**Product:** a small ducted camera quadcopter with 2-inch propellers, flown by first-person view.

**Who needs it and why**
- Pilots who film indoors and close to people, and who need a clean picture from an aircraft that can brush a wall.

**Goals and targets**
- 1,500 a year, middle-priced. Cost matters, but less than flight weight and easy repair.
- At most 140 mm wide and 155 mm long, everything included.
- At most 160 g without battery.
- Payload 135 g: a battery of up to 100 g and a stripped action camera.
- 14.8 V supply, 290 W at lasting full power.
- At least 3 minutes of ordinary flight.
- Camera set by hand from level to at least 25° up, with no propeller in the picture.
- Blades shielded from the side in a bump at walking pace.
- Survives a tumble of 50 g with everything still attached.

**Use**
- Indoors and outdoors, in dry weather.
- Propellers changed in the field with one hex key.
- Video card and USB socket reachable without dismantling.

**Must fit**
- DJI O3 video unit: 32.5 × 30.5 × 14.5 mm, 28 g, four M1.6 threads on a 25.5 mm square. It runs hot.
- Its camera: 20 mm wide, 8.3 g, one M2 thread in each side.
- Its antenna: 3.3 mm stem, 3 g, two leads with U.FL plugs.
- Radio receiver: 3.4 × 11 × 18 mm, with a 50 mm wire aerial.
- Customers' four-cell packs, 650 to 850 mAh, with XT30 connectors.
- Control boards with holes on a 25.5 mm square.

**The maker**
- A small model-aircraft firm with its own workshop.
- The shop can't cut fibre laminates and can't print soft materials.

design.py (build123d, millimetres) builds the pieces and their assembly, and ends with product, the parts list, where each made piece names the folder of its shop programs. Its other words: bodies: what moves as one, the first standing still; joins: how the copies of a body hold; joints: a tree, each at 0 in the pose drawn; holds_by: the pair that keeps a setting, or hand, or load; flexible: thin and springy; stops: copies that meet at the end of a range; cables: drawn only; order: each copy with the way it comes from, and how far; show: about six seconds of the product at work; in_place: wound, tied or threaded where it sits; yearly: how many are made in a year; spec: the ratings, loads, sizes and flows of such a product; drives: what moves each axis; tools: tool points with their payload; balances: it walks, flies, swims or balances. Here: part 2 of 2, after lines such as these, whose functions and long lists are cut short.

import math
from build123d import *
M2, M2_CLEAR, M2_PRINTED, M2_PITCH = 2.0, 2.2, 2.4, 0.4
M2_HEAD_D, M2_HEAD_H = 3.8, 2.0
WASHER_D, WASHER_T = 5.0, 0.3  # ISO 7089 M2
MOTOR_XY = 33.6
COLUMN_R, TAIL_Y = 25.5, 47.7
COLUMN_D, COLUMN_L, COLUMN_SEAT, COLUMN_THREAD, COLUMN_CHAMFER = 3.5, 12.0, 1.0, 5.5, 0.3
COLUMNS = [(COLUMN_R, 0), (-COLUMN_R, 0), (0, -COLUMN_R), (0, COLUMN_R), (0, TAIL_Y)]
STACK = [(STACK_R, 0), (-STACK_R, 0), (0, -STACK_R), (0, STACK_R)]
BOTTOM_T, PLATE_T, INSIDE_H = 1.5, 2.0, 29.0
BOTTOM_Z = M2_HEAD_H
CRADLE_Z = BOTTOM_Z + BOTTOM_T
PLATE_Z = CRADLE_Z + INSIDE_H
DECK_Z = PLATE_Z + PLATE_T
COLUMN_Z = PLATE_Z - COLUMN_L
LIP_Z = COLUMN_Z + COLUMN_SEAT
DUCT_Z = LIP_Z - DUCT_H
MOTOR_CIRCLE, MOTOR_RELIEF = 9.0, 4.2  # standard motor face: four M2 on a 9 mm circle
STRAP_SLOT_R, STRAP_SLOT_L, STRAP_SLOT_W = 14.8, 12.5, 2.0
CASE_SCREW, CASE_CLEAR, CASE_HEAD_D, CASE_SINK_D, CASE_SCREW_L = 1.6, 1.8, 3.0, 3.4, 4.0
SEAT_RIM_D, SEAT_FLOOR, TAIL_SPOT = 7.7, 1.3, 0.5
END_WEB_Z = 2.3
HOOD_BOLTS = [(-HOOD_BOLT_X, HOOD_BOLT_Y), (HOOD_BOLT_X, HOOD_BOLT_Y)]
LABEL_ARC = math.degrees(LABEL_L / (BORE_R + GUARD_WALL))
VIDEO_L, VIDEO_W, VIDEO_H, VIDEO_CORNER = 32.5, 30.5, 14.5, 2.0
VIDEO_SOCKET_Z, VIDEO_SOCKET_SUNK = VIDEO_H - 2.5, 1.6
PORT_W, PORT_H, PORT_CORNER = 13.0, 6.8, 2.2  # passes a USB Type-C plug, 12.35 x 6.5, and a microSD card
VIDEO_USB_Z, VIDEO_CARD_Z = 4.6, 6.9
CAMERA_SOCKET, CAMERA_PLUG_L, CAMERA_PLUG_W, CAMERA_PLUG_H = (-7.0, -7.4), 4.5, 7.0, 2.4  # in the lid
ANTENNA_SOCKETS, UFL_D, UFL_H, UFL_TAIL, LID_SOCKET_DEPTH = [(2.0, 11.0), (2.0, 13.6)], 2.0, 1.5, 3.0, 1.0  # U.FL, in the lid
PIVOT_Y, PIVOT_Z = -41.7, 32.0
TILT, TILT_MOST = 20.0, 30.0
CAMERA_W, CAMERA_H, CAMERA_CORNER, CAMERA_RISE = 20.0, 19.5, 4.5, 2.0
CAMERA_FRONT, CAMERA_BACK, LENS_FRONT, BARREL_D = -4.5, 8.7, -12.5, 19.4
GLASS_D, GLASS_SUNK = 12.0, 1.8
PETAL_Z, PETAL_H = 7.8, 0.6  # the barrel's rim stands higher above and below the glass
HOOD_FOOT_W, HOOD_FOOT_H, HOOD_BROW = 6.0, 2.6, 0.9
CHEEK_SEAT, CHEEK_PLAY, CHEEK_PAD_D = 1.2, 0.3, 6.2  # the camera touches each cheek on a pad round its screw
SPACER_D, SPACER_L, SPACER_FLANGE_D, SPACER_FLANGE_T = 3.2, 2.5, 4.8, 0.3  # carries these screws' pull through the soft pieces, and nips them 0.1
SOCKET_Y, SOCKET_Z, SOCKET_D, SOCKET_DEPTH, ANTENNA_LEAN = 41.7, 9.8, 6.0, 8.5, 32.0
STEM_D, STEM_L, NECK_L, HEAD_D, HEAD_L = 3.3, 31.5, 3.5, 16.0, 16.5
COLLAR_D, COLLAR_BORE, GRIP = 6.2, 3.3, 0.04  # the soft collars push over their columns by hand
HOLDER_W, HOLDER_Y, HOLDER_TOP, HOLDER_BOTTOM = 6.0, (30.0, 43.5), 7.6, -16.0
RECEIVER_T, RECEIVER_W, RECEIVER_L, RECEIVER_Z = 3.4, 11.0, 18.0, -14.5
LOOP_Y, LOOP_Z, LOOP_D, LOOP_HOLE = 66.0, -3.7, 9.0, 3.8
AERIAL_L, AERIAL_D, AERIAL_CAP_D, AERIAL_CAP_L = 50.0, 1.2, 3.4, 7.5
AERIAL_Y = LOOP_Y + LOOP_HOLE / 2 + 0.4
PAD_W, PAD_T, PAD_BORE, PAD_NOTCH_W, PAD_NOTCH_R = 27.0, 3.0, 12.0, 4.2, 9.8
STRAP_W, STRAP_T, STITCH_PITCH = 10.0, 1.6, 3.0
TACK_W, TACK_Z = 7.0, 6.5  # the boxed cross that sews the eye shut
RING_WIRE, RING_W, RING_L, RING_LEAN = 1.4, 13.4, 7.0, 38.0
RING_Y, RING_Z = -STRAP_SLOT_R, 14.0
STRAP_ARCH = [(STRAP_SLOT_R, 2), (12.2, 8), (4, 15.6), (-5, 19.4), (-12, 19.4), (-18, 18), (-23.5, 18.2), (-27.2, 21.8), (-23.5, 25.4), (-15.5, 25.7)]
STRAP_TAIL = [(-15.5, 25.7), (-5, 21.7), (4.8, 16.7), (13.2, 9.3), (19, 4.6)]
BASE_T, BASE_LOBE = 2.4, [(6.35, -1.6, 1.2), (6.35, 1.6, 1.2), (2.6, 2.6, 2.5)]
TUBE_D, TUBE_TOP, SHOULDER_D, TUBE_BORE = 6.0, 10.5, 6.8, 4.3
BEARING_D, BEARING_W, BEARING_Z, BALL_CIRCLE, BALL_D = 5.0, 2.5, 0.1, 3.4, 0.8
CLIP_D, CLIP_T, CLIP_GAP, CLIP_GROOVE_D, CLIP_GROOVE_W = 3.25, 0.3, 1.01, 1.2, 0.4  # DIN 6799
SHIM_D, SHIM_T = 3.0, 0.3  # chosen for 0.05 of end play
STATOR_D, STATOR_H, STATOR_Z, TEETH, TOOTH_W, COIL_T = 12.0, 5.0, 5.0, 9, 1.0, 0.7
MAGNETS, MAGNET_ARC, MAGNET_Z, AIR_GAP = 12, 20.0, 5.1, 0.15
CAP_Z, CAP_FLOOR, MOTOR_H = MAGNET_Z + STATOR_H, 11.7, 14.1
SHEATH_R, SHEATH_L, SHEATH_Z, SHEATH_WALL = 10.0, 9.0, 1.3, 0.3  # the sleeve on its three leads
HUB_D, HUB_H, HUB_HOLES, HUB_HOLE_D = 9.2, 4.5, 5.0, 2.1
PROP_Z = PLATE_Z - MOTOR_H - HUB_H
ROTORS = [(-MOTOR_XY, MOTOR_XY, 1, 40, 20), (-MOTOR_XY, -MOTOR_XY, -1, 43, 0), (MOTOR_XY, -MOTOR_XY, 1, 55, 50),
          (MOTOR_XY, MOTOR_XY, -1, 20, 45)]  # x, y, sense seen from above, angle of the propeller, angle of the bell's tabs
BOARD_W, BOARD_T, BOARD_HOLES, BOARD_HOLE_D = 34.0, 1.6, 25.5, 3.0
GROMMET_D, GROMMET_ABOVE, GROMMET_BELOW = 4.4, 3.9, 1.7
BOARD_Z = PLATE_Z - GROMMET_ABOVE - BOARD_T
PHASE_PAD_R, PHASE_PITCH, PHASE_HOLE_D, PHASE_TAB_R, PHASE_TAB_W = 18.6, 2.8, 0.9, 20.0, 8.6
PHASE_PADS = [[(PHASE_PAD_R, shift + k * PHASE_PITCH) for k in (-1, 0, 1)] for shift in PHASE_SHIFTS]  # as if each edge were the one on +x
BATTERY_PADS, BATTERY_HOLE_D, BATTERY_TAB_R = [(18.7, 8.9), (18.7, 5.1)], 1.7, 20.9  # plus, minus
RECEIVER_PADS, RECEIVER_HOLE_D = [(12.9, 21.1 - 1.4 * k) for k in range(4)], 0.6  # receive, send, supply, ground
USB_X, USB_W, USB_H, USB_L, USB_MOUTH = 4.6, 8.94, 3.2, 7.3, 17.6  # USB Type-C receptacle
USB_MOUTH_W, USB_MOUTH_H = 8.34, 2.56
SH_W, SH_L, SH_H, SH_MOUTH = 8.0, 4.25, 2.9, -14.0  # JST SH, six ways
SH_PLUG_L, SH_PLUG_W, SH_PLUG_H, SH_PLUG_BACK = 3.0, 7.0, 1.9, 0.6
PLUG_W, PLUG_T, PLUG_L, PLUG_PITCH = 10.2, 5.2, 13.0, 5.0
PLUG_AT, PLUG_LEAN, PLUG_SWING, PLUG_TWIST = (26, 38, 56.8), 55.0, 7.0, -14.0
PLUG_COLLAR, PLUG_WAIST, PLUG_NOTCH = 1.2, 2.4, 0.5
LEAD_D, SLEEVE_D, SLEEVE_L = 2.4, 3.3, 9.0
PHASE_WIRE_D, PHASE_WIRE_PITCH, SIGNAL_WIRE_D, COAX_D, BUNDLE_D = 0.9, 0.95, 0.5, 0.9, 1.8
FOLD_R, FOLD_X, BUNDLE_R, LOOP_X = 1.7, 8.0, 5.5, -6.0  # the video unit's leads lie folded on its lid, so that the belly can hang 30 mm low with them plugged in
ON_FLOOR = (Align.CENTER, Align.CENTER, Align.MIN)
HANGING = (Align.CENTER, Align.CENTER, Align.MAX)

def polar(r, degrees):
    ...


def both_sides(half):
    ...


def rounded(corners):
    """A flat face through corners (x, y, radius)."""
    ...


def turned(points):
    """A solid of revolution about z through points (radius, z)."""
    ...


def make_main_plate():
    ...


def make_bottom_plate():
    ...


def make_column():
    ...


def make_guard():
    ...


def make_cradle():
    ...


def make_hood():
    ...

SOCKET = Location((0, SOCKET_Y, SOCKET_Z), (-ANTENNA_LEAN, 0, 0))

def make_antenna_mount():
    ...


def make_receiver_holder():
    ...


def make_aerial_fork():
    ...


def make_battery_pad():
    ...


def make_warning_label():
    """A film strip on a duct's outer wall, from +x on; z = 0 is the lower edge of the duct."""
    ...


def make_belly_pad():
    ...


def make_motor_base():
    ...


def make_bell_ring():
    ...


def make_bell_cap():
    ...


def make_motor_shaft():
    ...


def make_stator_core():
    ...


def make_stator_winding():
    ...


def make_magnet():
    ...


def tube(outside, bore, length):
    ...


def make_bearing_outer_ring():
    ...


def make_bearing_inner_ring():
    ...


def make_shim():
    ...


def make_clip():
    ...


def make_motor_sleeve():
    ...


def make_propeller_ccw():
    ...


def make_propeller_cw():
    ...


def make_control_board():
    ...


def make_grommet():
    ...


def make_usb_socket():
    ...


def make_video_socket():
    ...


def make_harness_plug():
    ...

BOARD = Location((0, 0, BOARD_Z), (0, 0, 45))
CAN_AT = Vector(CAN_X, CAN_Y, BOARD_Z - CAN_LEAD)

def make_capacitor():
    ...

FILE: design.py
def make_battery_plug():
    half, side = PLUG_W / 2, PLUG_T / 2
    with BuildPart() as plug:
        with BuildSketch() as shell:
            add(rounded([(-half, -side, 0.5), (half, -side, 1.9), (half, side, 1.9), (-half, side, 0.5)]))
        extrude(amount=PLUG_L)
        with BuildSketch():
            offset(shell.sketch, 0.3)
        extrude(amount=PLUG_COLLAR)
        with BuildSketch(Plane.XZ):  # a notch for the fingers in each narrow side
            with Locations((0, PLUG_COLLAR + PLUG_WAIST / 2)):
                with GridLocations(PLUG_W, 0, 2, 1):
                    Rectangle(2 * PLUG_NOTCH, PLUG_WAIST)
        extrude(amount=PLUG_T, both=True, mode=Mode.SUBTRACT)
        with BuildSketch(Plane.XY.offset(PLUG_L)):
            add(rounded([(0.6 - half, 0.6 - side, 0.2), (half - 0.6, 0.6 - side, 1.4), (half - 0.6, side - 0.6, 1.4), (0.6 - half, side - 0.6, 0.2)]))
            with GridLocations(PLUG_PITCH, 0, 2, 1):
                Circle(1, mode=Mode.SUBTRACT)
        extrude(amount=-7, mode=Mode.SUBTRACT)
        with GridLocations(PLUG_PITCH, 0, 2, 1):
            Cylinder(LEAD_D / 2, 3, align=HANGING)
    return plug.part


def make_lead_sleeve():
    return turned([(LEAD_D / 2, 0), (LEAD_D / 2, -SLEEVE_L), (SLEEVE_D / 2 - 0.15, -SLEEVE_L), (SLEEVE_D / 2 - 0.15, -5), (SLEEVE_D / 2, -3.5), (SLEEVE_D / 2, 0)])


def make_video_unit():
    with BuildPart() as unit:
        with BuildSketch():
            RectangleRounded(VIDEO_L, VIDEO_W, VIDEO_CORNER)
        extrude(amount=VIDEO_H)
        chamfer(unit.edges().group_by(Axis.Z)[-1], 0.5)
        with GridLocations(BOARD_HOLES, BOARD_HOLES, 2, 2):
            Cylinder(CASE_SCREW / 2, 3.5, align=ON_FLOOR, mode=Mode.SUBTRACT)
            with Locations((0, 0, VIDEO_H)):
                Cylinder(CASE_HEAD_D / 2, 0.4, align=HANGING, mode=Mode.SUBTRACT)
        with BuildSketch(Plane.XZ.offset(VIDEO_W / 2)):  # USB-C, card slot and the hole of the bind button
            with Locations((0, VIDEO_USB_Z)):
                SlotOverall(USB_MOUTH_W, USB_MOUTH_H)
            with Locations((0, VIDEO_CARD_Z)):
                Rectangle(11.5, 1)
            with Locations((PORT_W / 2 - 1.1, VIDEO_USB_Z)):
                Circle(0.6)
        extrude(amount=-6, mode=Mode.SUBTRACT)
        with Locations((-VIDEO_L / 2, 0, VIDEO_SOCKET_Z)):  # harness socket
            Box(2 * VIDEO_SOCKET_SUNK, SH_W + 0.4, 3, mode=Mode.SUBTRACT)
            Box(2 * (VIDEO_SOCKET_SUNK + SH_PLUG_L), SH_PLUG_W, SH_PLUG_H, mode=Mode.SUBTRACT)
        with BuildSketch(Plane.XY.offset(VIDEO_H)):  # sockets for camera and antenna
            with Locations(CAMERA_SOCKET):
                Rectangle(CAMERA_PLUG_L - 2, CAMERA_PLUG_W - 1)
            with Locations(*ANTENNA_SOCKETS):
                Circle(UFL_D / 2)
        extrude(amount=-LID_SOCKET_DEPTH, mode=Mode.SUBTRACT)
    return unit.part


def make_camera_plug():
    with BuildPart() as plug:
        Box(CAMERA_PLUG_L, CAMERA_PLUG_W, CAMERA_PLUG_H, align=ON_FLOOR)
        chamfer(plug.edges().group_by(Axis.Z)[-1], 0.3)
        Box(CAMERA_PLUG_L - 2, CAMERA_PLUG_W - 1 + GRIP, LID_SOCKET_DEPTH, align=HANGING)
    return plug.part


def make_antenna_plug():
    with BuildPart() as plug:
        with Locations((0, 0, UFL_H)):
            Cylinder((UFL_D + GRIP) / 2, UFL_H + LID_SOCKET_DEPTH, align=HANGING)
            Box(UFL_TAIL, COAX_D + 0.4, COAX_D + 0.4, align=(Align.MAX, Align.CENTER, Align.MAX))
    return plug.part


def make_camera():
    r = BARREL_D / 2
    with BuildPart() as camera:
        with BuildSketch(Plane.XZ.offset(-CAMERA_FRONT)):
            with Locations((0, CAMERA_RISE)):
                RectangleRounded(CAMERA_W, CAMERA_H, CAMERA_CORNER)
        extrude(amount=CAMERA_FRONT - CAMERA_BACK)
        chamfer(camera.edges().group_by(Axis.Y)[-1], 2)
        chamfer(camera.edges().group_by(Axis.Y)[0], 0.5)
        long = CAMERA_FRONT - LENS_FRONT
        with Locations(Location((0, CAMERA_FRONT, CAMERA_RISE), (90, 0, 0))):
            add(turned([(0, 0), (r - 0.8, 0), (r - 0.8, 2), (r, 2.6), (r, long - 0.7), (r - 0.7, long), (r - 1.5, long), (r - 2.4, long - 0.7), (r - 2.9, long - 0.7),
                        (GLASS_D / 2 + 0.4, long - 1.3), (GLASS_D / 2, long - 1.3), (GLASS_D / 2, long - GLASS_SUNK - 1), (0, long - GLASS_SUNK - 1)]))
        with BuildSketch(Plane.YZ):
            with Locations((LENS_FRONT, CAMERA_RISE)):
                Polygon((-1, -PETAL_Z), (0, -PETAL_Z), (PETAL_H, 1 - PETAL_Z), (PETAL_H, PETAL_Z - 1), (0, PETAL_Z), (-1, PETAL_Z), align=None)
        extrude(amount=r, both=True, mode=Mode.SUBTRACT)
        with Locations(*[Location((s * CAMERA_W / 2, 0, 0), (0, s * 90, 0)) for s in (-1, 1)]):
            Cylinder(M2 / 2, 3.6, align=HANGING, mode=Mode.SUBTRACT)
    return camera.part


def make_camera_lens():
    with BuildPart() as lens:
        with BuildSketch(Plane.XZ):
            with BuildLine():
                Polyline((0, 1.1), (0, 0), (GLASS_D / 2, 0), (GLASS_D / 2, 1), (2.2, 1), (2.2, 1.3), (1.8, 1.3), (1.6, 0.7), (1.2, 0.7))
                RadiusArc((1.2, 0.7), (0, 1.1), -2)
            make_face()
        revolve(axis=Axis.Z)
    return lens.part


def make_antenna():
    base = STEM_L + NECK_L
    with BuildPart() as antenna:
        with BuildSketch(Plane.XZ):
            add(rounded([(0, -SOCKET_DEPTH, 0), (STEM_D / 2, -SOCKET_DEPTH, 0.3), (STEM_D / 2, STEM_L, 3), (3, base, 1), (HEAD_D / 2, base + 0.4, 1.5), (HEAD_D / 2 - 0.3, base + HEAD_L, 1.2),
                         (0, base + HEAD_L, 0)]))
        revolve(axis=Axis.Z)
    return antenna.part


def make_receiver():
    with BuildPart() as receiver:
        Box(RECEIVER_T, RECEIVER_W, RECEIVER_L, align=ON_FLOOR)
        fillet(receiver.edges().filter_by(Axis.Z), 0.8)
    return receiver.part


def make_aerial():
    tip = AERIAL_L / 2
    with BuildPart() as aerial:
        with BuildSketch():
            add(rounded([(-tip, 0, 0), (tip, 0, 0), *both_sides([(tip, AERIAL_CAP_D / 2, 1.5), (tip - AERIAL_CAP_L, AERIAL_CAP_D / 2, 0.5), (tip - AERIAL_CAP_L, AERIAL_D / 2, 0),
                                                              (5.5, AERIAL_D / 2, 0), (5.5, 1.6, 0.4), (1.5, 2.5, 5)])]))
        revolve(axis=Axis.X)
        Cylinder(2.2, 4.6, align=ON_FLOOR, rotation=(45, 0, 0))
        for angle in (-45, -135):  # where pins held the wire in the mould
            with Locations(Location((0, 0, 0), (angle, 0, 0)) * Pos(0, 0, 1.4)):
                Cylinder(0.4, 2, align=ON_FLOOR, mode=Mode.SUBTRACT)
    return aerial.part


def band(path):
    """The strap's side along a path."""
    with BuildSketch() as side:
        add(path.offset_2d(STRAP_T / 2))
        make_face()
    return side.sketch


def make_strap():
    under = -PLATE_T - STRAP_T / 2 - 0.1
    with BuildLine() as loop:
        FilletPolyline((RING_Y, RING_Z - 2), (RING_Y, under), (STRAP_SLOT_R, under), STRAP_ARCH[0], radius=STRAP_T / 2 + 0.1)
    with BuildLine() as arch:
        Spline(*STRAP_ARCH, tangents=((0, 1), (1, -0.12)))
    with BuildLine() as tail:
        Spline(*STRAP_TAIL, tangents=((1, -0.12), (1, -0.8)))
    with BuildPart() as strap:
        with BuildSketch(Plane.YZ):
            for path in (loop, arch, tail):
                trace(path.edges(), STRAP_T)
            with Locations((RING_Y, RING_Z)):  # the sewn eye round the ring, and its doubled end
                Circle(RING_WIRE / 2 + STRAP_T)
                with Locations((0, -RING_Z / 2)):
                    SlotOverall(RING_Z - 0.4, 2 * STRAP_T, rotation=90)
                Circle(RING_WIRE / 2, mode=Mode.SUBTRACT)
        extrude(amount=STRAP_W / 2, both=True)
        for path, start in ((arch.line, 0.66), (tail.line, 0.03)):  # two rows of stitches
            edge = path.edges()[0]
            for k in range(int((1 - start) * edge.length / STITCH_PITCH) + 1):
                at = start + k * STITCH_PITCH / edge.length
                p, way = edge @ at, edge % at
                with Locations(Plane((0, p.X, p.Y), x_dir=(1, 0, 0), z_dir=(0, -way.Y, way.X)).offset(STRAP_T / 2)):
                    with GridLocations(STRAP_W - 3, 0, 2, 1):
                        Box(0.5, 2.2, 0.8, mode=Mode.SUBTRACT)
        with BuildSketch(Plane.XZ.offset(STRAP_T - RING_Y)):
            with Locations((0, TACK_Z)):
                with PolarLocations(TACK_W / 2, 4):
                    with GridLocations(0, STITCH_PITCH, 1, 2):
                        Rectangle(0.5, 2.2)
                with PolarLocations(TACK_W / 3, 4, start_angle=45):
                    Rectangle(2.2, 0.5)
        extrude(amount=-0.4, mode=Mode.SUBTRACT)
    return strap.part


def make_strap_ring():
    with BuildPart() as ring:
        with BuildLine(Plane.XZ) as path:
            FilletPolyline((-RING_W / 2, 0), (RING_W / 2, 0), (RING_W / 2, RING_L), (-RING_W / 2, RING_L), radius=1.6, close=True)
        with BuildSketch(Plane(path.line @ 0, z_dir=path.line % 0)):
            Circle(RING_WIRE / 2)
        sweep()
    return ring.part


# ---------------------------------------------------------------- screws

def make_screw(length):
    """ISO 4762 M2."""
    with BuildPart() as screw:
        add(turned([(0, -length), (M2 / 2 - 0.24, -length), (M2 / 2, 0.24 - length), (M2 / 2, 0), (M2_HEAD_D / 2, 0), (M2_HEAD_D / 2, M2_HEAD_H - 0.2), (M2_HEAD_D / 2 - 0.2, M2_HEAD_H), (0, M2_HEAD_H)]))
        with BuildSketch(Plane.XY.offset(M2_HEAD_H)):
            RegularPolygon(0.75, 6, major_radius=False)
        extrude(amount=-1.1, mode=Mode.SUBTRACT)
    return screw.part


def make_case_screw():
    """ISO 7046 M1.6, countersunk."""
    with BuildPart() as screw:
        add(turned([(0, -CASE_SCREW_L), (CASE_SCREW / 2, -CASE_SCREW_L), (CASE_SCREW / 2, -0.9), (CASE_HEAD_D / 2, -0.2), (CASE_HEAD_D / 2, 0), (0, 0)]))
        with PolarLocations(0, 2, angular_range=180):
            Box(1.6, 0.4, 0.5, align=HANGING, mode=Mode.SUBTRACT)
    return screw.part


def make_washer():
    """ISO 7089 M2."""
    return tube(WASHER_D, M2_CLEAR, WASHER_T)


def make_spacer():
    return turned([(M2_CLEAR / 2, 0), (SPACER_D / 2 - 0.1, 0), (SPACER_D / 2, 0.1), (SPACER_D / 2, SPACER_L), (SPACER_FLANGE_D / 2, SPACER_L), (SPACER_FLANGE_D / 2, SPACER_L + SPACER_FLANGE_T),
                   (M2_CLEAR / 2, SPACER_L + SPACER_FLANGE_T)])


def make_lock_nut():
    """ISO 10511 M2."""
    with BuildPart() as nut:
        with BuildSketch():
            RegularPolygon(2, 6, major_radius=False)
        extrude(amount=2.2)
        add(turned([(0, 0), (2, 0), (2.4, 0.3), (2.4, 1.3), (1.9, 1.6), (1.9, 1.9), (1.6, 2.2), (0, 2.2)]), mode=Mode.INTERSECT)
        Hole(M2 / 2)
    return nut.part


# ---------------------------------------------------------------- assembly

def motor(x, y, angle=0):
    """A motor hangs upside down under the main plate."""
    return Location((x, y, PLATE_Z), (180, 0, -angle))


def from_below(x, y, z):
    return Location((x, y, z), (180, 0, 0))


CAMERA = Location((0, PIVOT_Y, PIVOT_Z), (-TILT, 0, 0))
VIDEO = Location((0, 0, CRADLE_Z), (0, 0, 45))
PLUG = Location(PLUG_AT, (-PLUG_LEAN, PLUG_SWING, PLUG_TWIST))
ANTENNA = Pos(0, 0, DECK_Z) * SOCKET
RECEIVER = Pos(0, sum(HOLDER_Y) / 2, LIP_Z + RECEIVER_Z)
AERIAL = Pos(0, AERIAL_Y, LIP_Z + LOOP_Z)
BOARD_PLUG = BOARD * Pos(SH_MOUTH, 0, -SH_H / 2)
VIDEO_PLUG = VIDEO * Pos(VIDEO_SOCKET_SUNK - VIDEO_L / 2, 0, VIDEO_SOCKET_Z)
CAMERA_PLUG = VIDEO * Pos(*CAMERA_SOCKET, VIDEO_H)
ANTENNA_PLUGS = [VIDEO * Pos(x, y, VIDEO_H) for x, y in ANTENNA_SOCKETS]
TAIL_SEAT_Z = DUCT_Z + END_WEB_Z + TAIL_SPOT
BEARING_SEATS = (BEARING_Z, TUBE_TOP - BEARING_W)

if __name__ == "__main__":
    column, grommet, nut, case_screw, sleeve, harness_plug = make_column(), make_grommet(), make_lock_nut(), make_case_screw(), make_lead_sleeve(), make_harness_plug()
    base, core, winding, magnet, ring, cap, shaft = make_motor_base(), make_stator_core(), make_stator_winding(), make_magnet(), make_bell_ring(), make_bell_cap(), make_motor_shaft()
    outer, inner, shim, clip, ccw, cw = make_bearing_outer_ring(), make_bearing_inner_ring(), make_shim(), make_clip(), make_propeller_ccw(), make_propeller_cw()
    motor_screw, camera_screw, prop_screw, plate_screw, mount_screw = make_screw(4), make_screw(4), make_screw(7), make_screw(6), make_screw(8)
    spacer, antenna_plug, motor_sleeve = make_spacer(), make_antenna_plug(), make_motor_sleeve()
    board_screw, hood_screw, tail_screw, belly_screw = make_screw(12), make_screw(12), make_screw(8), make_screw(22)
    assembly = Compound(children=[
        Location((0, 0, PLATE_Z)) * make_main_plate(),  # Main plate-1
        Location((0, 0, BOTTOM_Z)) * make_bottom_plate(),  # Bottom plate-1
        Location((0, 0, DUCT_Z)) * make_guard(),  # Guard-1
        *[Location((x, y, COLUMN_Z)) * column for x, y in COLUMNS],  # Column
        Location((0, 0, CRADLE_Z)) * make_cradle(),  # Cradle-1
        Location((0, 0, LIP_Z)) * make_hood(),  # Camera hood-1
        Location((0, 0, DECK_Z)) * make_antenna_mount(),  # Antenna mount-1
        Location((0, 0, LIP_Z)) * make_receiver_holder(),  # Receiver holder-1
        Location((0, 0, LIP_Z)) * make_aerial_fork(),  # Aerial fork-1
        Location((0, 0, DECK_Z)) * make_battery_pad(),  # Battery pad-1
        Location((0, 0, 0)) * make_belly_pad(),  # Belly pad-1
        *[Location((s * MOTOR_XY, MOTOR_XY, DUCT_Z), (0, 0, 90 - 45 * s - LABEL_ARC / 2)) * make_warning_label() for s in (1, -1)],  # Warning label
        Location((0, 0, DECK_Z)) * make_strap(),  # Battery strap-1
        Location((0, RING_Y, DECK_Z + RING_Z), (RING_LEAN, 0, 0)) * make_strap_ring(),  # Strap ring-1
        *[motor(x, y) * base for x, y, *_ in ROTORS],  # Motor base
        *[motor(x, y) * core for x, y, *_ in ROTORS],  # Stator core
        *[motor(x, y) * winding for x, y, *_ in ROTORS],  # Stator winding
        *[motor(x, y) * Pos(0, 0, z) * outer for x, y, *_ in ROTORS for z in BEARING_SEATS],  # Bearing outer ring
        *[motor(x, y) * Pos(0, 0, z) * inner for x, y, *_ in ROTORS for z in BEARING_SEATS],  # Bearing inner ring
        *[motor(x, y) * shaft for x, y, *_ in ROTORS],  # Motor shaft
        *[motor(x, y) * Pos(0, 0, BEARING_Z - SHIM_T) * shim for x, y, *_ in ROTORS],  # Shim
        *[motor(x, y) * Pos(0, 0, BEARING_Z - SHIM_T - CLIP_T) * clip for x, y, *_ in ROTORS],  # Shaft clip
        *[motor(x, y, tabs) * ring for x, y, _, _, tabs in ROTORS],  # Bell ring
        *[motor(x, y, angle) * cap for x, y, _, angle, _ in ROTORS],  # Bell cap
        *[motor(x, y, angle + 360 / MAGNETS * k) * magnet for x, y, _, angle, _ in ROTORS for k in range(MAGNETS)],  # Magnet
        *[motor(x, y, math.degrees(math.atan2(-y, -x))) * Pos(SHEATH_R, 0, SHEATH_Z) * motor_sleeve for x, y, *_ in ROTORS],  # Motor sleeve
        *[Location((x, y, PROP_Z), (0, 0, angle)) * ccw for x, y, sense, angle, _ in ROTORS if sense > 0],  # Propeller CCW
        *[Location((x, y, PROP_Z), (0, 0, angle)) * cw for x, y, sense, angle, _ in ROTORS if sense < 0],  # Propeller CW
        *[motor(x, y, angle) * Pos(s * HUB_HOLES / 2, 0, MOTOR_H + HUB_H) * prop_screw for x, y, _, angle, _ in ROTORS for s in (-1, 1)],  # Propeller screw, nylon patch
        *[Location((x, y, DECK_Z), (0, 0, 90 * k)) * Pos(MOTOR_CIRCLE / 2, 0) * motor_screw for x, y, *_ in ROTORS for k in range(4)],  # Motor screw, thread lock
        BOARD * make_control_board(),  # Control board-1
        *[Location((x, y, BOARD_Z)) * grommet for x, y in STACK],  # Grommet
        BOARD * Pos(USB_X, USB_MOUTH) * make_usb_socket(),  # USB socket-1
        BOARD * Pos(SH_MOUTH, 0) * make_video_socket(),  # Video socket-1
        *[place * harness_plug for place in (BOARD_PLUG, VIDEO_PLUG)],  # Harness plug
        Location(CAN_AT) * make_capacitor(),  # Capacitor-1
        PLUG * make_battery_plug(),  # Battery plug-1
        PLUG * Pos(-PLUG_PITCH / 2, 0) * make_lead_sleeve(),  # Plus sleeve-1
        PLUG * Pos(PLUG_PITCH / 2, 0) * sleeve,  # Minus sleeve-1
        VIDEO * make_video_unit(),  # Video unit-1
        CAMERA * make_camera(),  # Camera-1
        CAMERA * Location((0, LENS_FRONT + GLASS_SUNK + 1, CAMERA_RISE), (90, 0, 0)) * make_camera_lens(),  # Camera lens-1
        CAMERA_PLUG * make_camera_plug(),  # Camera plug-1
        ANTENNA * make_antenna(),  # Video antenna-1
        *[place * antenna_plug for place in ANTENNA_PLUGS],  # Antenna plug
        RECEIVER * make_receiver(),  # Receiver-1
        AERIAL * make_aerial(),  # Receiver aerial-1
        *[CAMERA * Location((s * (CAMERA_W / 2 + CHEEK_SEAT), 0, 0), (0, s * 90, 0)) * camera_screw for s in (-1, 1)],  # Camera screw, thread lock
        *[Location((x, y, DECK_Z)) * plate_screw for x, y in COLUMNS[:2]],  # Column screw, thread lock

        *[Location((x, y, DECK_Z)) * spacer for x, y in COLUMNS[2:]],  # Mount spacer
        *[Location((x, y, DECK_Z + SPACER_L + SPACER_FLANGE_T)) * mount_screw for x, y in COLUMNS[2:]],  # Mount screw, thread lock
        *[Location((x, y, DECK_Z)) * board_screw for x, y in STACK],  # Board screw
        *[from_below(x, y, BOARD_Z - GROMMET_BELOW) * nut for x, y in STACK],  # Board nut
        *[Location((x, y, LIP_Z + HOOD_FOOT_H)) * hood_screw for x, y in HOOD_BOLTS],  # Hood screw
        *[from_below(x, y, DUCT_Z + END_WEB_Z) * make_lock_nut() for x, y in HOOD_BOLTS],  # Hood nut
        from_below(*COLUMNS[4], TAIL_SEAT_Z) * make_washer(),  # Tail washer-1
        from_below(*COLUMNS[4], TAIL_SEAT_Z - WASHER_T) * tail_screw,  # Tail screw, nylon patch-1
        *[from_below(x, y, BOTTOM_Z) * belly_screw for x, y in COLUMNS[:4]],  # Belly screw, nylon patch
        *[from_below(x, y, BOTTOM_Z) * case_screw for x, y in STACK],  # Case screw, thread lock
    ])


def copies(name, first, count=1):
    return [f"{name}-{first + k}" for k in range(count)]


def at(place, x, y, z):
    return (place * Pos(x, y, z)).position


def heading(place, x, y, z):
    return at(place, x, y, z) - place.position


def within(place, *stations):
    """Stations (point, way) of a wire that are given in a place's coordinates."""
    return [(at(place, *point), heading(place, *way)) for point, way in stations]


def cable(d, finish, stations, end_on="frame"):
    bodies = ["frame"] * (len(stations) - 1) + [end_on]
    return {"d": d, "finish": finish, "through": [[body, [round(v, 2) for v in Vector(p)], [round(v, 3) for v in Vector(way).normalized()]] for body, (p, way) in zip(bodies, stations)]}


UP, DOWN, ON, BACK = [0, 0, 1], [0, 0, -1], [1, 0, 0], [-1, 0, 0]
TURNED = Rot(0, 0, 45)  # the plan of board and video unit, with heights above the floor
LID_Z = CRADLE_Z + VIDEO_H


def phase_wire(side, k):
    """From a motor's winding, through its sleeve under the arm, round the board's tab to the pad beneath."""
    reach, y, high, low = MOTOR_XY * math.sqrt(2), k * PHASE_WIRE_PITCH, PLATE_Z - SHEATH_Z, BOARD_Z - PHASE_WIRE_D / 2
    (x, pad), tab = PHASE_PADS[side][k + 1], PHASE_TAB_R if side else BATTERY_TAB_R
    return cable(PHASE_WIRE_D, "black rubber", within(TURNED * Rot(0, 0, 90 * side), ((reach - 4.9, y, PLATE_Z - 3.75), (-1, 0, 0.9)), ((reach - SHEATH_R, y, high), BACK),
                                                      ((reach - SHEATH_R - SHEATH_L, y, high), BACK), ((tab + 0.2, pad, low), BACK), ((x, pad, low), BACK)))


def battery_lead(k, finish):
    """From a pad on the board's tab, through the window of the rear left arm, to the plug."""
    x = (k - 0.5) * PLUG_PITCH
    return cable(LEAD_D, finish, [*within(BOARD, ((*BATTERY_PADS[k], BOARD_T + LEAD_D / 2), (1, 0.1 * k - 0.08, 0.2)), ((25.6 + 0.4 * k, 8 - 2.7 * k, 6.6), (1, -0.1, 1.25))),
                                  ((18.6 + 3 * k, 25.8 - 1.2 * k, 43.4 - 1.2 * k), (0.42, 0.45, 0.8)), *within(PLUG, ((x, 0, -SLEEVE_L), UP), ((x, 0, -3), UP))])


def harness_wire(k, finish):
    """From the board's socket in two folds to the video unit's."""
    y, r, top, low = k - 2.5, FOLD_R, BOARD_PLUG.position.Z, VIDEO_PLUG.position.Z
    first, last = SH_MOUTH - SH_PLUG_BACK, VIDEO_SOCKET_SUNK - VIDEO_L / 2 - SH_PLUG_BACK
    stations = [(first, top, BACK), (first - r, top - r, DOWN), (first, top - 2 * r, ON), (FOLD_X, low + 4 * r, ON), (FOLD_X + r, low + 3 * r, DOWN), (FOLD_X, low + 2 * r, BACK),
                (last, low + 2 * r, BACK), (last - r, low + r, DOWN), (last, low, ON)]
    return cable(SIGNAL_WIRE_D, finish, within(TURNED, *[((x, y, z), way) for x, z, way in stations]))


def receiver_wire(k, finish):
    """From a pad under the board's tab, past the rear column, down into the holder."""
    pad, top = at(BOARD, *RECEIVER_PADS[3 - k], -SIGNAL_WIRE_D / 2), LIP_Z + HOLDER_TOP
    x, y = -COLLAR_D / 2 - 0.7 * (k + 1), HOLDER_Y[0] + 2.6 + 0.7 * k
    return cable(SIGNAL_WIRE_D, finish, [(pad, (x - pad.X, 2, 0)), ((x, COLUMN_R + 1, pad.Z), (0, 1, 0)), ((x - 0.9, y - 2.6, top - 0.3), (0, 1, 1)), ((-2.6, y, top + 1.5), ON), ((-0.9, y, top - 0.2), DOWN),
                                         ((-0.9, y, RECEIVER.position.Z + RECEIVER_L), DOWN)])


def antenna_lead(k):
    """From the antenna's stem, through the main plate, between holder and capacitor, and in a loop to its plug."""
    x, lane, plug, z = HOLDER_W / 2 + 0.55, 5.3 - k, ANTENNA_SOCKETS[k][1], LID_Z + UFL_H - COAX_D / 2 - 0.2
    r, stem = (plug - lane) / 2, k - 0.5
    return cable(COAX_D, "black rubber", [*within(ANTENNA, ((stem, 0, -SOCKET_DEPTH), DOWN), ((stem, 0, -12), DOWN)), ((x, 30.6 + 1.5 * k, 28.7), (0, -1, -1.3)), ((x, 24, 23.6 - 1.2 * k), (0, -1, -0.1)),
                                          *within(TURNED, ((6, lane, z + 1.9 - k), (-1, 0, -0.15)), ((LOOP_X, lane, z), BACK), ((LOOP_X - r, lane + r, z), (0, 1, 0)), ((LOOP_X, plug, z), ON)),
                                          *within(ANTENNA_PLUGS[k], ((-UFL_TAIL, 0, z - LID_Z), ON))])


def camera_lead():
    lane, r, z = -4.2, BUNDLE_R, LID_Z + CAMERA_PLUG_H / 2
    return cable(BUNDLE_D, "black rubber", [*within(CAMERA_PLUG, ((CAMERA_PLUG_L / 2, 0, z - LID_Z), ON)),
                                            *within(TURNED, ((FOLD_X, lane, z), ON), ((FOLD_X + r, lane - r, z), (0, -1, 0)), ((FOLD_X, lane - 2 * r, z), BACK), ((-4, lane - 2 * r, z + 1.8), (-1, 0, 0.25))),
                                            ((5, -COLUMN_R, 24.6), (-0.1, -1, 0.4)), *within(CAMERA, ((4, CAMERA_BACK, -0.5), (0, -1, 0)))], end_on="camera")


def aerial_lead():
    """From the receiver, past the tail column, to the middle of the aerial."""
    return cable(1.0, "black rubber", [*within(RECEIVER, ((0.6, 3.6, RECEIVER_L), UP), ((0.6, 3.6, RECEIVER_L + 2.4), UP)), ((-1.2, 43.2, 30.6), (-0.6, 1, 0)), ((-2.8, TAIL_Y, 29.9), (0, 1, -0.3)),
                                       ((-0.6, 59, 25), (0.2, 1, -0.55)), *within(AERIAL, ((0, -3.25, 3.25), (0, 1, -1)))])


def motor_copies(n):
    return [*[f"{name}-{n}" for name in ("Motor base", "Stator core", "Stator winding", "Motor sleeve", "Bell ring", "Bell cap", "Motor shaft", "Shim", "Shaft clip")],
            *copies("Bearing outer ring", 2 * n - 1, 2), *copies("Bearing inner ring", 2 * n - 1, 2), *copies("Magnet", MAGNETS * (n - 1) + 1, MAGNETS)]


def thread(d, pitch, start, end, male=False):
    return {"male": male, "d": d, "pitch": pitch, "from": list(start), "to": list(end)}


PROPELLERS = ["Propeller CCW-1", "Propeller CW-1", "Propeller CCW-2", "Propeller CW-2"]
VIDEO_PLUGS = ["Harness plug-2", "Camera plug-1", *copies("Antenna plug", 1, 2)]
MOTOR = "brushless outrunner motor 1205, 5500 KV, 14.8 V 10 A, balanced, 9 mm M2 mount, 1.5 mm shaft, sleeved leads"
PROPELLER = "2-inch five-blade propeller, 1.5 mm T-mount, "
CAMERA_UNIT = "DJI O3 camera module"
STRAP = "hook-and-loop battery strap 10 x 160 with steel ring"
PLATES = {"material": "aluminium 7075-T6", "finish": "#2b2b2e anodised aluminium"}
SOFT = {"material": "TPU", "finish": "#2a2a2c plastic"}  # Shore 95 A, moulded here
PRINT = {"material": "PA12", "finish": "#2a2a2c plastic"}  # it spaces the belly and lies round the hot video unit
STEEL = {"material": "steel", "finish": "#8d8986 nickel"}
SPIN = 1800

product = {
    "name": "2-inch cinewhoop FPV quadcopter",
    "yearly": 1500,
    "pieces": {
        "Main plate": {"folder": "main_plate", **PLATES},
        "Bottom plate": {"folder": "bottom_plate", **PLATES},
        "Guard": {"folder": "guard", "material": "PC", "finish": "#aeacab plastic"},
        "Column": {"folder": "column", "material": "aluminium 6061-T6", "finish": "#5f6468 anodised aluminium",
                   "threads": [thread(M2, M2_PITCH, (0, 0, z), (0, 0, abs(z - COLUMN_THREAD))) for z in (0, COLUMN_L)]},
        "Cradle": {"folder": "cradle", **PRINT},
        "Camera hood": {"folder": "camera_hood", **SOFT},
        "Antenna mount": {"folder": "antenna_mount", **SOFT},
        "Receiver holder": {"folder": "receiver_holder", **SOFT},
        "Aerial fork": {"folder": "aerial_fork", **SOFT},
        "Battery pad": {"folder": "battery_pad", "material": "rubber EPDM", "finish": "#e6e8ea rubber"},
        "Belly pad": {"folder": "belly_pad", "material": "foam", "finish": "black rubber"},
        "Warning label": {"bought": "printed polycarbonate film label 70 x 3.2, HANDS AND HAIR AWAY. DISARM BY RADIO, THEN UNPLUG.", "material": "PC", "finish": "#f0c419 plastic", "grams": 0.03},
        "Battery strap": {"bought": STRAP, "material": "fabric", "finish": "#303032 fabric", "grams": 1.6, "flexible": True},
        "Strap ring": {"bought": STRAP, "material": "steel", "finish": "chrome", "grams": 0.45},
        "Motor base": {"bought": MOTOR, "material": "aluminium", "finish": "#7f8887 anodised aluminium", "grams": 0.7,
                       "threads": [thread(M2, M2_PITCH, (*polar(MOTOR_CIRCLE / 2, 90 * k), 0), (*polar(MOTOR_CIRCLE / 2, 90 * k), BASE_T)) for k in range(4)]},
        "Stator core": {"bought": MOTOR, "material": "electrical steel", "finish": "#2f4a3c paint", "grams": 1.4},
        "Stator winding": {"bought": MOTOR, "material": "copper", "finish": "copper", "grams": 0.8},
        "Motor sleeve": {"bought": MOTOR, "material": "PVC", "finish": "black plastic", "grams": 0.03},
        "Bearing outer ring": {"bought": MOTOR, "material": "steel", "finish": "steel", "grams": 0.13},
        "Bearing inner ring": {"bought": MOTOR, "material": "steel", "finish": "steel", "grams": 0.06},
        "Motor shaft": {"bought": MOTOR, "material": "stainless steel", "finish": "stainless steel", "grams": 0.4},
        "Shim": {"bought": MOTOR, "material": "brass", "finish": "brass"},
        "Shaft clip": {"bought": MOTOR, "material": "spring steel", "finish": "blackened steel", "flexible": True},
        "Bell ring": {"bought": MOTOR, "material": "steel", "finish": "#7f8887 nickel", "grams": 1.8},
        "Bell cap": {"bought": MOTOR, "material": "aluminium", "finish": "#c4161f anodised aluminium", "grams": 0.8,
                     "threads": [thread(M2, M2_PITCH, (s * HUB_HOLES / 2, 0, MOTOR_H), (s * HUB_HOLES / 2, 0, CAP_FLOOR)) for s in (-1, 1)]},
        "Magnet": {"bought": MOTOR, "material": "neodymium", "finish": "nickel", "grams": 0.12},
        "Propeller CCW": {"bought": PROPELLER + "CCW", "material": "PC", "finish": "#6a6b70 plastic", "grams": 0.8},
        "Propeller CW": {"bought": PROPELLER + "CW", "material": "PC", "finish": "#6a6b70 plastic", "grams": 0.8},
        "Control board": {"folder": "control_board", "material": "FR4", "finish": "black plastic"},  # black solder mask
        "Grommet": {"bought": "silicone board grommet M2 x 7.2", "material": "silicone", "finish": "#4f9bd0 rubber", "grams": 0.08},
        "USB socket": {"bought": "USB-C receptacle, 16 pins, surface mount", "material": "steel", "finish": "steel", "grams": 0.6},
        "Video socket": {"bought": "JST SH socket SM06B-SRSS-TB, 6 ways, 1 A", "material": "PA6", "finish": "white plastic", "grams": 0.12},
        "Harness plug": {"bought": "JST SH plug SHR-06V-S, 6 ways, keyed", "material": "PA6", "finish": "white plastic", "grams": 0.06},
        "Capacitor": {"bought": "polymer capacitor 220 uF 25 V, 6.3 x 8", "material": "aluminium", "finish": "aluminium", "grams": 0.45},
        "Battery plug": {"bought": "XT30U-M plug, keyed, 15 A, 30 A peak", "material": "PA6", "finish": "#f0c419 plastic", "grams": 0.9},
        "Plus sleeve": {"bought": "heat-shrink sleeve 3.2 x 9, red", "material": "PVC", "finish": "#e8403a plastic", "grams": 0.03},
        "Minus sleeve": {"bought": "heat-shrink sleeve 3.2 x 9, black", "material": "PVC", "finish": "#38383a plastic", "grams": 0.03},
        "Video unit": {"bought": "DJI O3 video transmitter, 7.4 to 26.4 V", "material": "aluminium", "finish": "#26262a paint", "grams": 28,
                       "threads": [thread(CASE_SCREW, 0.35, (x, y, 0), (x, y, 3.5)) for x in (-BOARD_HOLES / 2, BOARD_HOLES / 2) for y in (-BOARD_HOLES / 2, BOARD_HOLES / 2)]},
        "Camera": {"bought": CAMERA_UNIT, "material": "aluminium", "finish": "#3a3a3d paint", "grams": 8,
                   "threads": [thread(M2, M2_PITCH, (s * CAMERA_W / 2, 0, 0), (s * (CAMERA_W / 2 - 3.6), 0, 0)) for s in (-1, 1)]},
        "Camera lens": {"bought": CAMERA_UNIT, "material": "glass", "finish": "#101014 plastic", "grams": 0.3},
        "Camera plug": {"bought": "plug of the DJI O3 coaxial camera cable, keyed", "material": "PA6", "finish": "black plastic", "grams": 0.1},
        "Video antenna": {"bought": "DJI O3 dual-band antenna with two coaxial leads", "material": "ABS", "finish": "#4b4a4d plastic", "grams": 3},
        "Antenna plug": {"bought": "U.FL coaxial plug", "material": "brass", "finish": "brass", "grams": 0.04},
        "Receiver": {"bought": "2.4 GHz radio receiver module, 5 V, sleeved", "material": "FR4", "finish": "black plastic", "grams": 0.7},
        "Receiver aerial": {"bought": "2.4 GHz wire T aerial with coaxial lead", "material": "TPE", "finish": "black plastic", "grams": 0.6, "flexible": True},
        "Mount spacer": {"bought": "flanged aluminium spacer M2, 3.2 x 2.5", "material": "aluminium", "finish": "black anodised aluminium", "grams": 0.04},
        "Tail washer": {"bought": "ISO7089 M2", **STEEL},
        # Screws into metal are locked against the shaking; those that pass through polycarbonate by a dry patch, as liquid lock cracks it.
        "Propeller screw, nylon patch": {"bought": "socket head propeller screw M2 x 7", **STEEL, "threads": [thread(M2, M2_PITCH, (0, 0, 0), (0, 0, -7), True)]},
        "Motor screw, thread lock": {"bought": "ISO4762 M2x4", **STEEL},
        "Camera screw, thread lock": {"bought": "ISO4762 M2x4", **STEEL},
        "Column screw, thread lock": {"bought": "ISO4762 M2x6", **STEEL},
        "Mount screw, thread lock": {"bought": "ISO4762 M2x8", **STEEL},
        "Tail screw, nylon patch": {"bought": "ISO4762 M2x8", **STEEL},
        "Board screw": {"bought": "ISO4762 M2x12", **STEEL},
        "Hood screw": {"bought": "ISO4762 M2x12", **STEEL},
        "Belly screw, nylon patch": {"bought": "ISO4762 M2x22", **STEEL},
        "Board nut": {"bought": "ISO10511 M2", **STEEL},
        "Hood nut": {"bought": "ISO10511 M2", **STEEL},
        "Case screw, thread lock": {"bought": "countersunk screw ISO 7046 M1.6x4", "grams": 0.08, **STEEL, "threads": [thread(CASE_SCREW, 0.35, (0, 0, -0.9), (0, 0, -CASE_SCREW_L), True)]},
    },
    "bodies": {
        "frame": ["Main plate-1"],
        "camera": ["Camera-1", "Camera lens-1", *copies("Camera screw, thread lock", 1, 2)],
        **{f"rotor {n}": [f"Bell ring-{n}", f"Bell cap-{n}", f"Motor shaft-{n}", f"Shim-{n}", f"Shaft clip-{n}", PROPELLERS[n - 1], *copies("Bearing inner ring", 2 * n - 1, 2),
                          *copies("Propeller screw, nylon patch", 2 * n - 1, 2), *copies("Magnet", MAGNETS * (n - 1) + 1, MAGNETS)] for n in range(1, 5)},
    },
    "joins": [
        ["Battery pad-1", "Main plate-1", "glue"], ["Belly pad-1", "Bottom plate-1", "glue"],  # adhesive backing
        *[[label, "Guard-1", "glue"] for label in copies("Warning label", 1, 2)],  # adhesive backing
        ["Receiver-1", "Receiver holder-1", "press"],
        ["Receiver holder-1", "Column-4", "press"], ["Aerial fork-1", "Column-5", "press"], ["Video antenna-1", "Antenna mount-1", "press"],
        ["Receiver aerial-1", "Aerial fork-1", "snap"],
        ["USB socket-1", "Control board-1", "solder"], ["Video socket-1", "Control board-1", "solder"], ["Capacitor-1", "Control board-1", "solder"],
        ["Capacitor-1", "Control board-1", "glue"],  # staked with neutral silicone
        ["Harness plug-1", "Video socket-1", "press"], *[[plug, "Video unit-1", "press"] for plug in VIDEO_PLUGS],  # friction-locked plugs that pull out by hand
        ["Plus sleeve-1", "Battery plug-1", "crimp"], ["Minus sleeve-1", "Battery plug-1", "crimp"],  # shrunk on by heat over the soldered cups
    ],
    "joints": [
        *[{"name": f"rotor {k + 1}", "type": "hinge", "on": "frame", "moves": f"rotor {k + 1}", "at": [x, y, PLATE_Z - STATOR_Z], "axis": [0, 0, sense]} for k, (x, y, sense, *_) in enumerate(ROTORS)],
        {"name": "camera tilt", "type": "hinge", "on": "frame", "moves": "camera", "at": [0, PIVOT_Y, PIVOT_Z], "axis": [-1, 0, 0], "range": [-TILT, TILT_MOST - TILT], "holds_by": ["Camera hood-1", "Camera-1"]},
    ],
    "stops": [{"joint": "camera tilt", "at": end, "between": ["Camera-1", "Camera hood-1"]} for end in (-TILT, TILT_MOST - TILT)],
    "drives": [{"joint": f"rotor {n}", "by": [f"Stator core-{n}", f"Bell ring-{n}"], "rated": 0.008, "peak": 0.018, "speed": 330000, "brake": False} for n in range(1, 5)],
    "tools": [{"on": "Battery pad-1", "at": [0, 0, DECK_Z + PAD_T], "payload_kg": 0.135}],  # the largest pack, 100 g, and a stripped action camera, both taken at the pad
    "balances": True,
    # Rails
    #   VBAT  14.8 V (16.8 V full), held to 15 A lasting and 30 A in bursts: the user's 4S pack, XT30 plug, two 18 AWG leads, capacitor, clamp diode, shunt;
    # feeds the four bridges and the video unit; the flight processor reads the shunt and cuts the throttle back to the plug's rating
    #   +12V  0.03 A from a linear regulator that bears 35 V: the four gate drivers, and so the gates
    #   +5V   0.6 A from the board's step-down converter; with USB's 5 V, through a diode each, it gives +4V5 for the receiver and the 3.3 V regulator
    #   +3V3  0.3 A: flight processor, inertial sensor, four motor controllers
    # Motors 1 to 4: each its own controller, gate driver and six transistors on the nearest edge of the board, by three 26 AWG wires; position from the idle phase, no encoder or brake
    # Video unit: VBAT, ground and serial lines by the six-wire harness; camera by its coaxial bundle; antenna by two coaxial leads
    # Receiver: +4V5, ground and serial lines by four wires; aerial by one coaxial lead
    # Heat: board and video unit are cooled by the air that the rotors draw past them; in still air the board would overheat at 19 A, and its heat at 15 A is to be tested
    # Stop: the radio's arming switch or loss of signal cuts the bridges; the plug isolates the supply
    "cables": [
        *[phase_wire(side, k) for side in range(4) for k in (-1, 0, 1)],
        battery_lead(0, "#e8403a rubber"), battery_lead(1, "#38383a rubber"),
        *[harness_wire(k, f"{colour} rubber") for k, colour in enumerate(("red", "black", "white", "grey", "brown", "yellow"))],
        *[receiver_wire(k, f"{colour} rubber") for k, colour in enumerate(("black", "red", "white", "yellow"))],
        antenna_lead(0), antenna_lead(1), camera_lead(), aerial_lead(),
    ],
    "order": [
        {"put": ["Main plate-1"]},
        *[step for n in range(1, 5) for step in ({"put": motor_copies(n), "from": DOWN, "travel": 10}, {"put": copies("Motor screw, thread lock", 4 * n - 3, 4), "from": UP, "travel": 8})],
        {"put": ["Battery pad-1"], "from": UP, "travel": 6},
        {"group": "board", "steps": [
            {"put": ["Control board-1"]},
            {"put": ["USB socket-1", "Video socket-1", "Capacitor-1"], "from": DOWN, "travel": 8},
            {"put": copies("Grommet", 1, 4), "from": UP, "travel": 8}]},
        {"put": ["@board"], "from": DOWN, "travel": 22},
        {"put": copies("Board screw", 1, 4), "from": UP, "travel": 40},
        {"put": copies("Board nut", 1, 4), "from": DOWN, "travel": 6},
        {"group": "plug", "steps": [{"put": ["Battery plug-1"]}, {"put": ["Plus sleeve-1", "Minus sleeve-1"], "from": list(heading(PLUG, 0, 0, -1)), "travel": 6}]},
        {"put": ["@plug"], "from": UP, "travel": 10},  # it hangs on its leads, which go down through the arm's window and are soldered through the board
        # the motors' wires are soldered under the board's tabs now, and the receiver's once it is in; the guard comes later
        {"put": copies("Column", 1, 3), "from": DOWN, "travel": 15},
        {"put": copies("Column screw, thread lock", 1, 2), "from": UP, "travel": 8},
        {"put": ["Camera hood-1"], "from": [0, -1, 0], "travel": 30},
        {"put": ["Mount spacer-1"], "from": UP, "travel": 10},
        {"put": ["Mount screw, thread lock-1"], "from": UP, "travel": 10},
        {"put": ["Antenna mount-1"], "from": UP, "travel": 10},
        {"put": copies("Mount spacer", 2, 2), "from": UP, "travel": 6},
        {"group": "receiver", "steps": [{"put": ["Column-4"]}, {"put": ["Receiver holder-1"], "from": UP, "travel": 14}, {"put": ["Receiver-1"], "from": UP, "travel": 24}]},
        {"put": ["@receiver"], "from": DOWN, "travel": 14},
        {"put": ["Mount screw, thread lock-2"], "from": UP, "travel": 10},
        {"group": "fork", "steps": [{"put": ["Column-5"]}, {"put": ["Aerial fork-1"], "from": UP, "travel": 14}]},
        {"put": ["@fork"], "from": DOWN, "travel": 14},
        {"put": ["Mount screw, thread lock-3"], "from": UP, "travel": 10},
        {"put": ["Harness plug-1"], "path": [list(heading(BOARD, -SH_PLUG_L - 0.2, 0, 0)), [0, 0, -12]]},
        {"put": ["Guard-1"], "from": DOWN, "travel": 20},
        {"put": ["Tail washer-1"], "from": DOWN, "travel": 8},
        {"put": ["Tail screw, nylon patch-1"], "from": DOWN, "travel": 12},
        {"put": copies("Hood screw", 1, 2), "from": UP, "travel": 14},
        {"put": copies("Hood nut", 1, 2), "from": DOWN, "travel": 6},
        # camera and antenna go in with their leads first; these and the harness are plugged into the video unit while the belly hangs low
        {"put": ["Camera-1", "Camera lens-1"], "from": list(heading(CAMERA, 0, -1, 0)), "travel": 30},
        {"put": ["Camera screw, thread lock-1"], "from": [-1, 0, 0], "travel": 6},
        {"put": ["Camera screw, thread lock-2"], "from": [1, 0, 0], "travel": 6},
        {"put": ["Video antenna-1"], "from": list(heading(ANTENNA, 0, 0, 1)), "travel": 12},
        {"group": "belly", "steps": [
            {"put": ["Bottom plate-1"]},
            {"put": ["Video unit-1"], "from": UP, "travel": 6},
            {"put": copies("Case screw, thread lock", 1, 4), "from": DOWN, "travel": 6},
            {"put": ["Cradle-1"], "from": UP, "travel": 16},
            {"put": VIDEO_PLUGS[:1], "from": [-1, -1, 0], "travel": 6},
            {"put": VIDEO_PLUGS[1:], "from": UP, "travel": 4}]},
        {"put": ["@belly"], "from": DOWN, "travel": 30},
        {"put": copies("Belly screw, nylon patch", 1, 4), "from": DOWN, "travel": 24},
        {"put": ["Belly pad-1"], "from": DOWN, "travel": 5},
        {"put": ["Warning label-1"], "from": [1, 1, 0], "travel": 6},
        {"put": ["Warning label-2"], "from": [-1, 1, 0], "travel": 6},
        {"put": ["Receiver aerial-1"], "in_place": "threaded"},  # each end through its eye, then back into the notch
        {"put": ["Battery strap-1", "Strap ring-1"], "in_place": "threaded"},
        {"put": PROPELLERS, "from": DOWN, "travel": 14},
        {"put": copies("Propeller screw, nylon patch", 1, 8), "from": DOWN, "travel": 10},
    ],
    "show": [
        {"move": {"camera tilt": -TILT}, "seconds": 0.8},
        {"move": {"camera tilt": TILT_MOST - TILT}, "seconds": 1},
        {"move": {f"rotor {n}": SPIN / 5 for n in range(1, 5)}, "seconds": 1.2},
        {"move": {f"rotor {n}": SPIN for n in range(1, 5)}, "seconds": 2.4, "steady": True},
        {"move": {"camera tilt": 0, **{f"rotor {n}": SPIN + 360 for n in range(1, 5)}}, "seconds": 0.8},
    ],
    "spec": {"size": [128, None, None], "grams": 146, "volts": 14.8, "watts": 222, "use": "outdoor"},
}
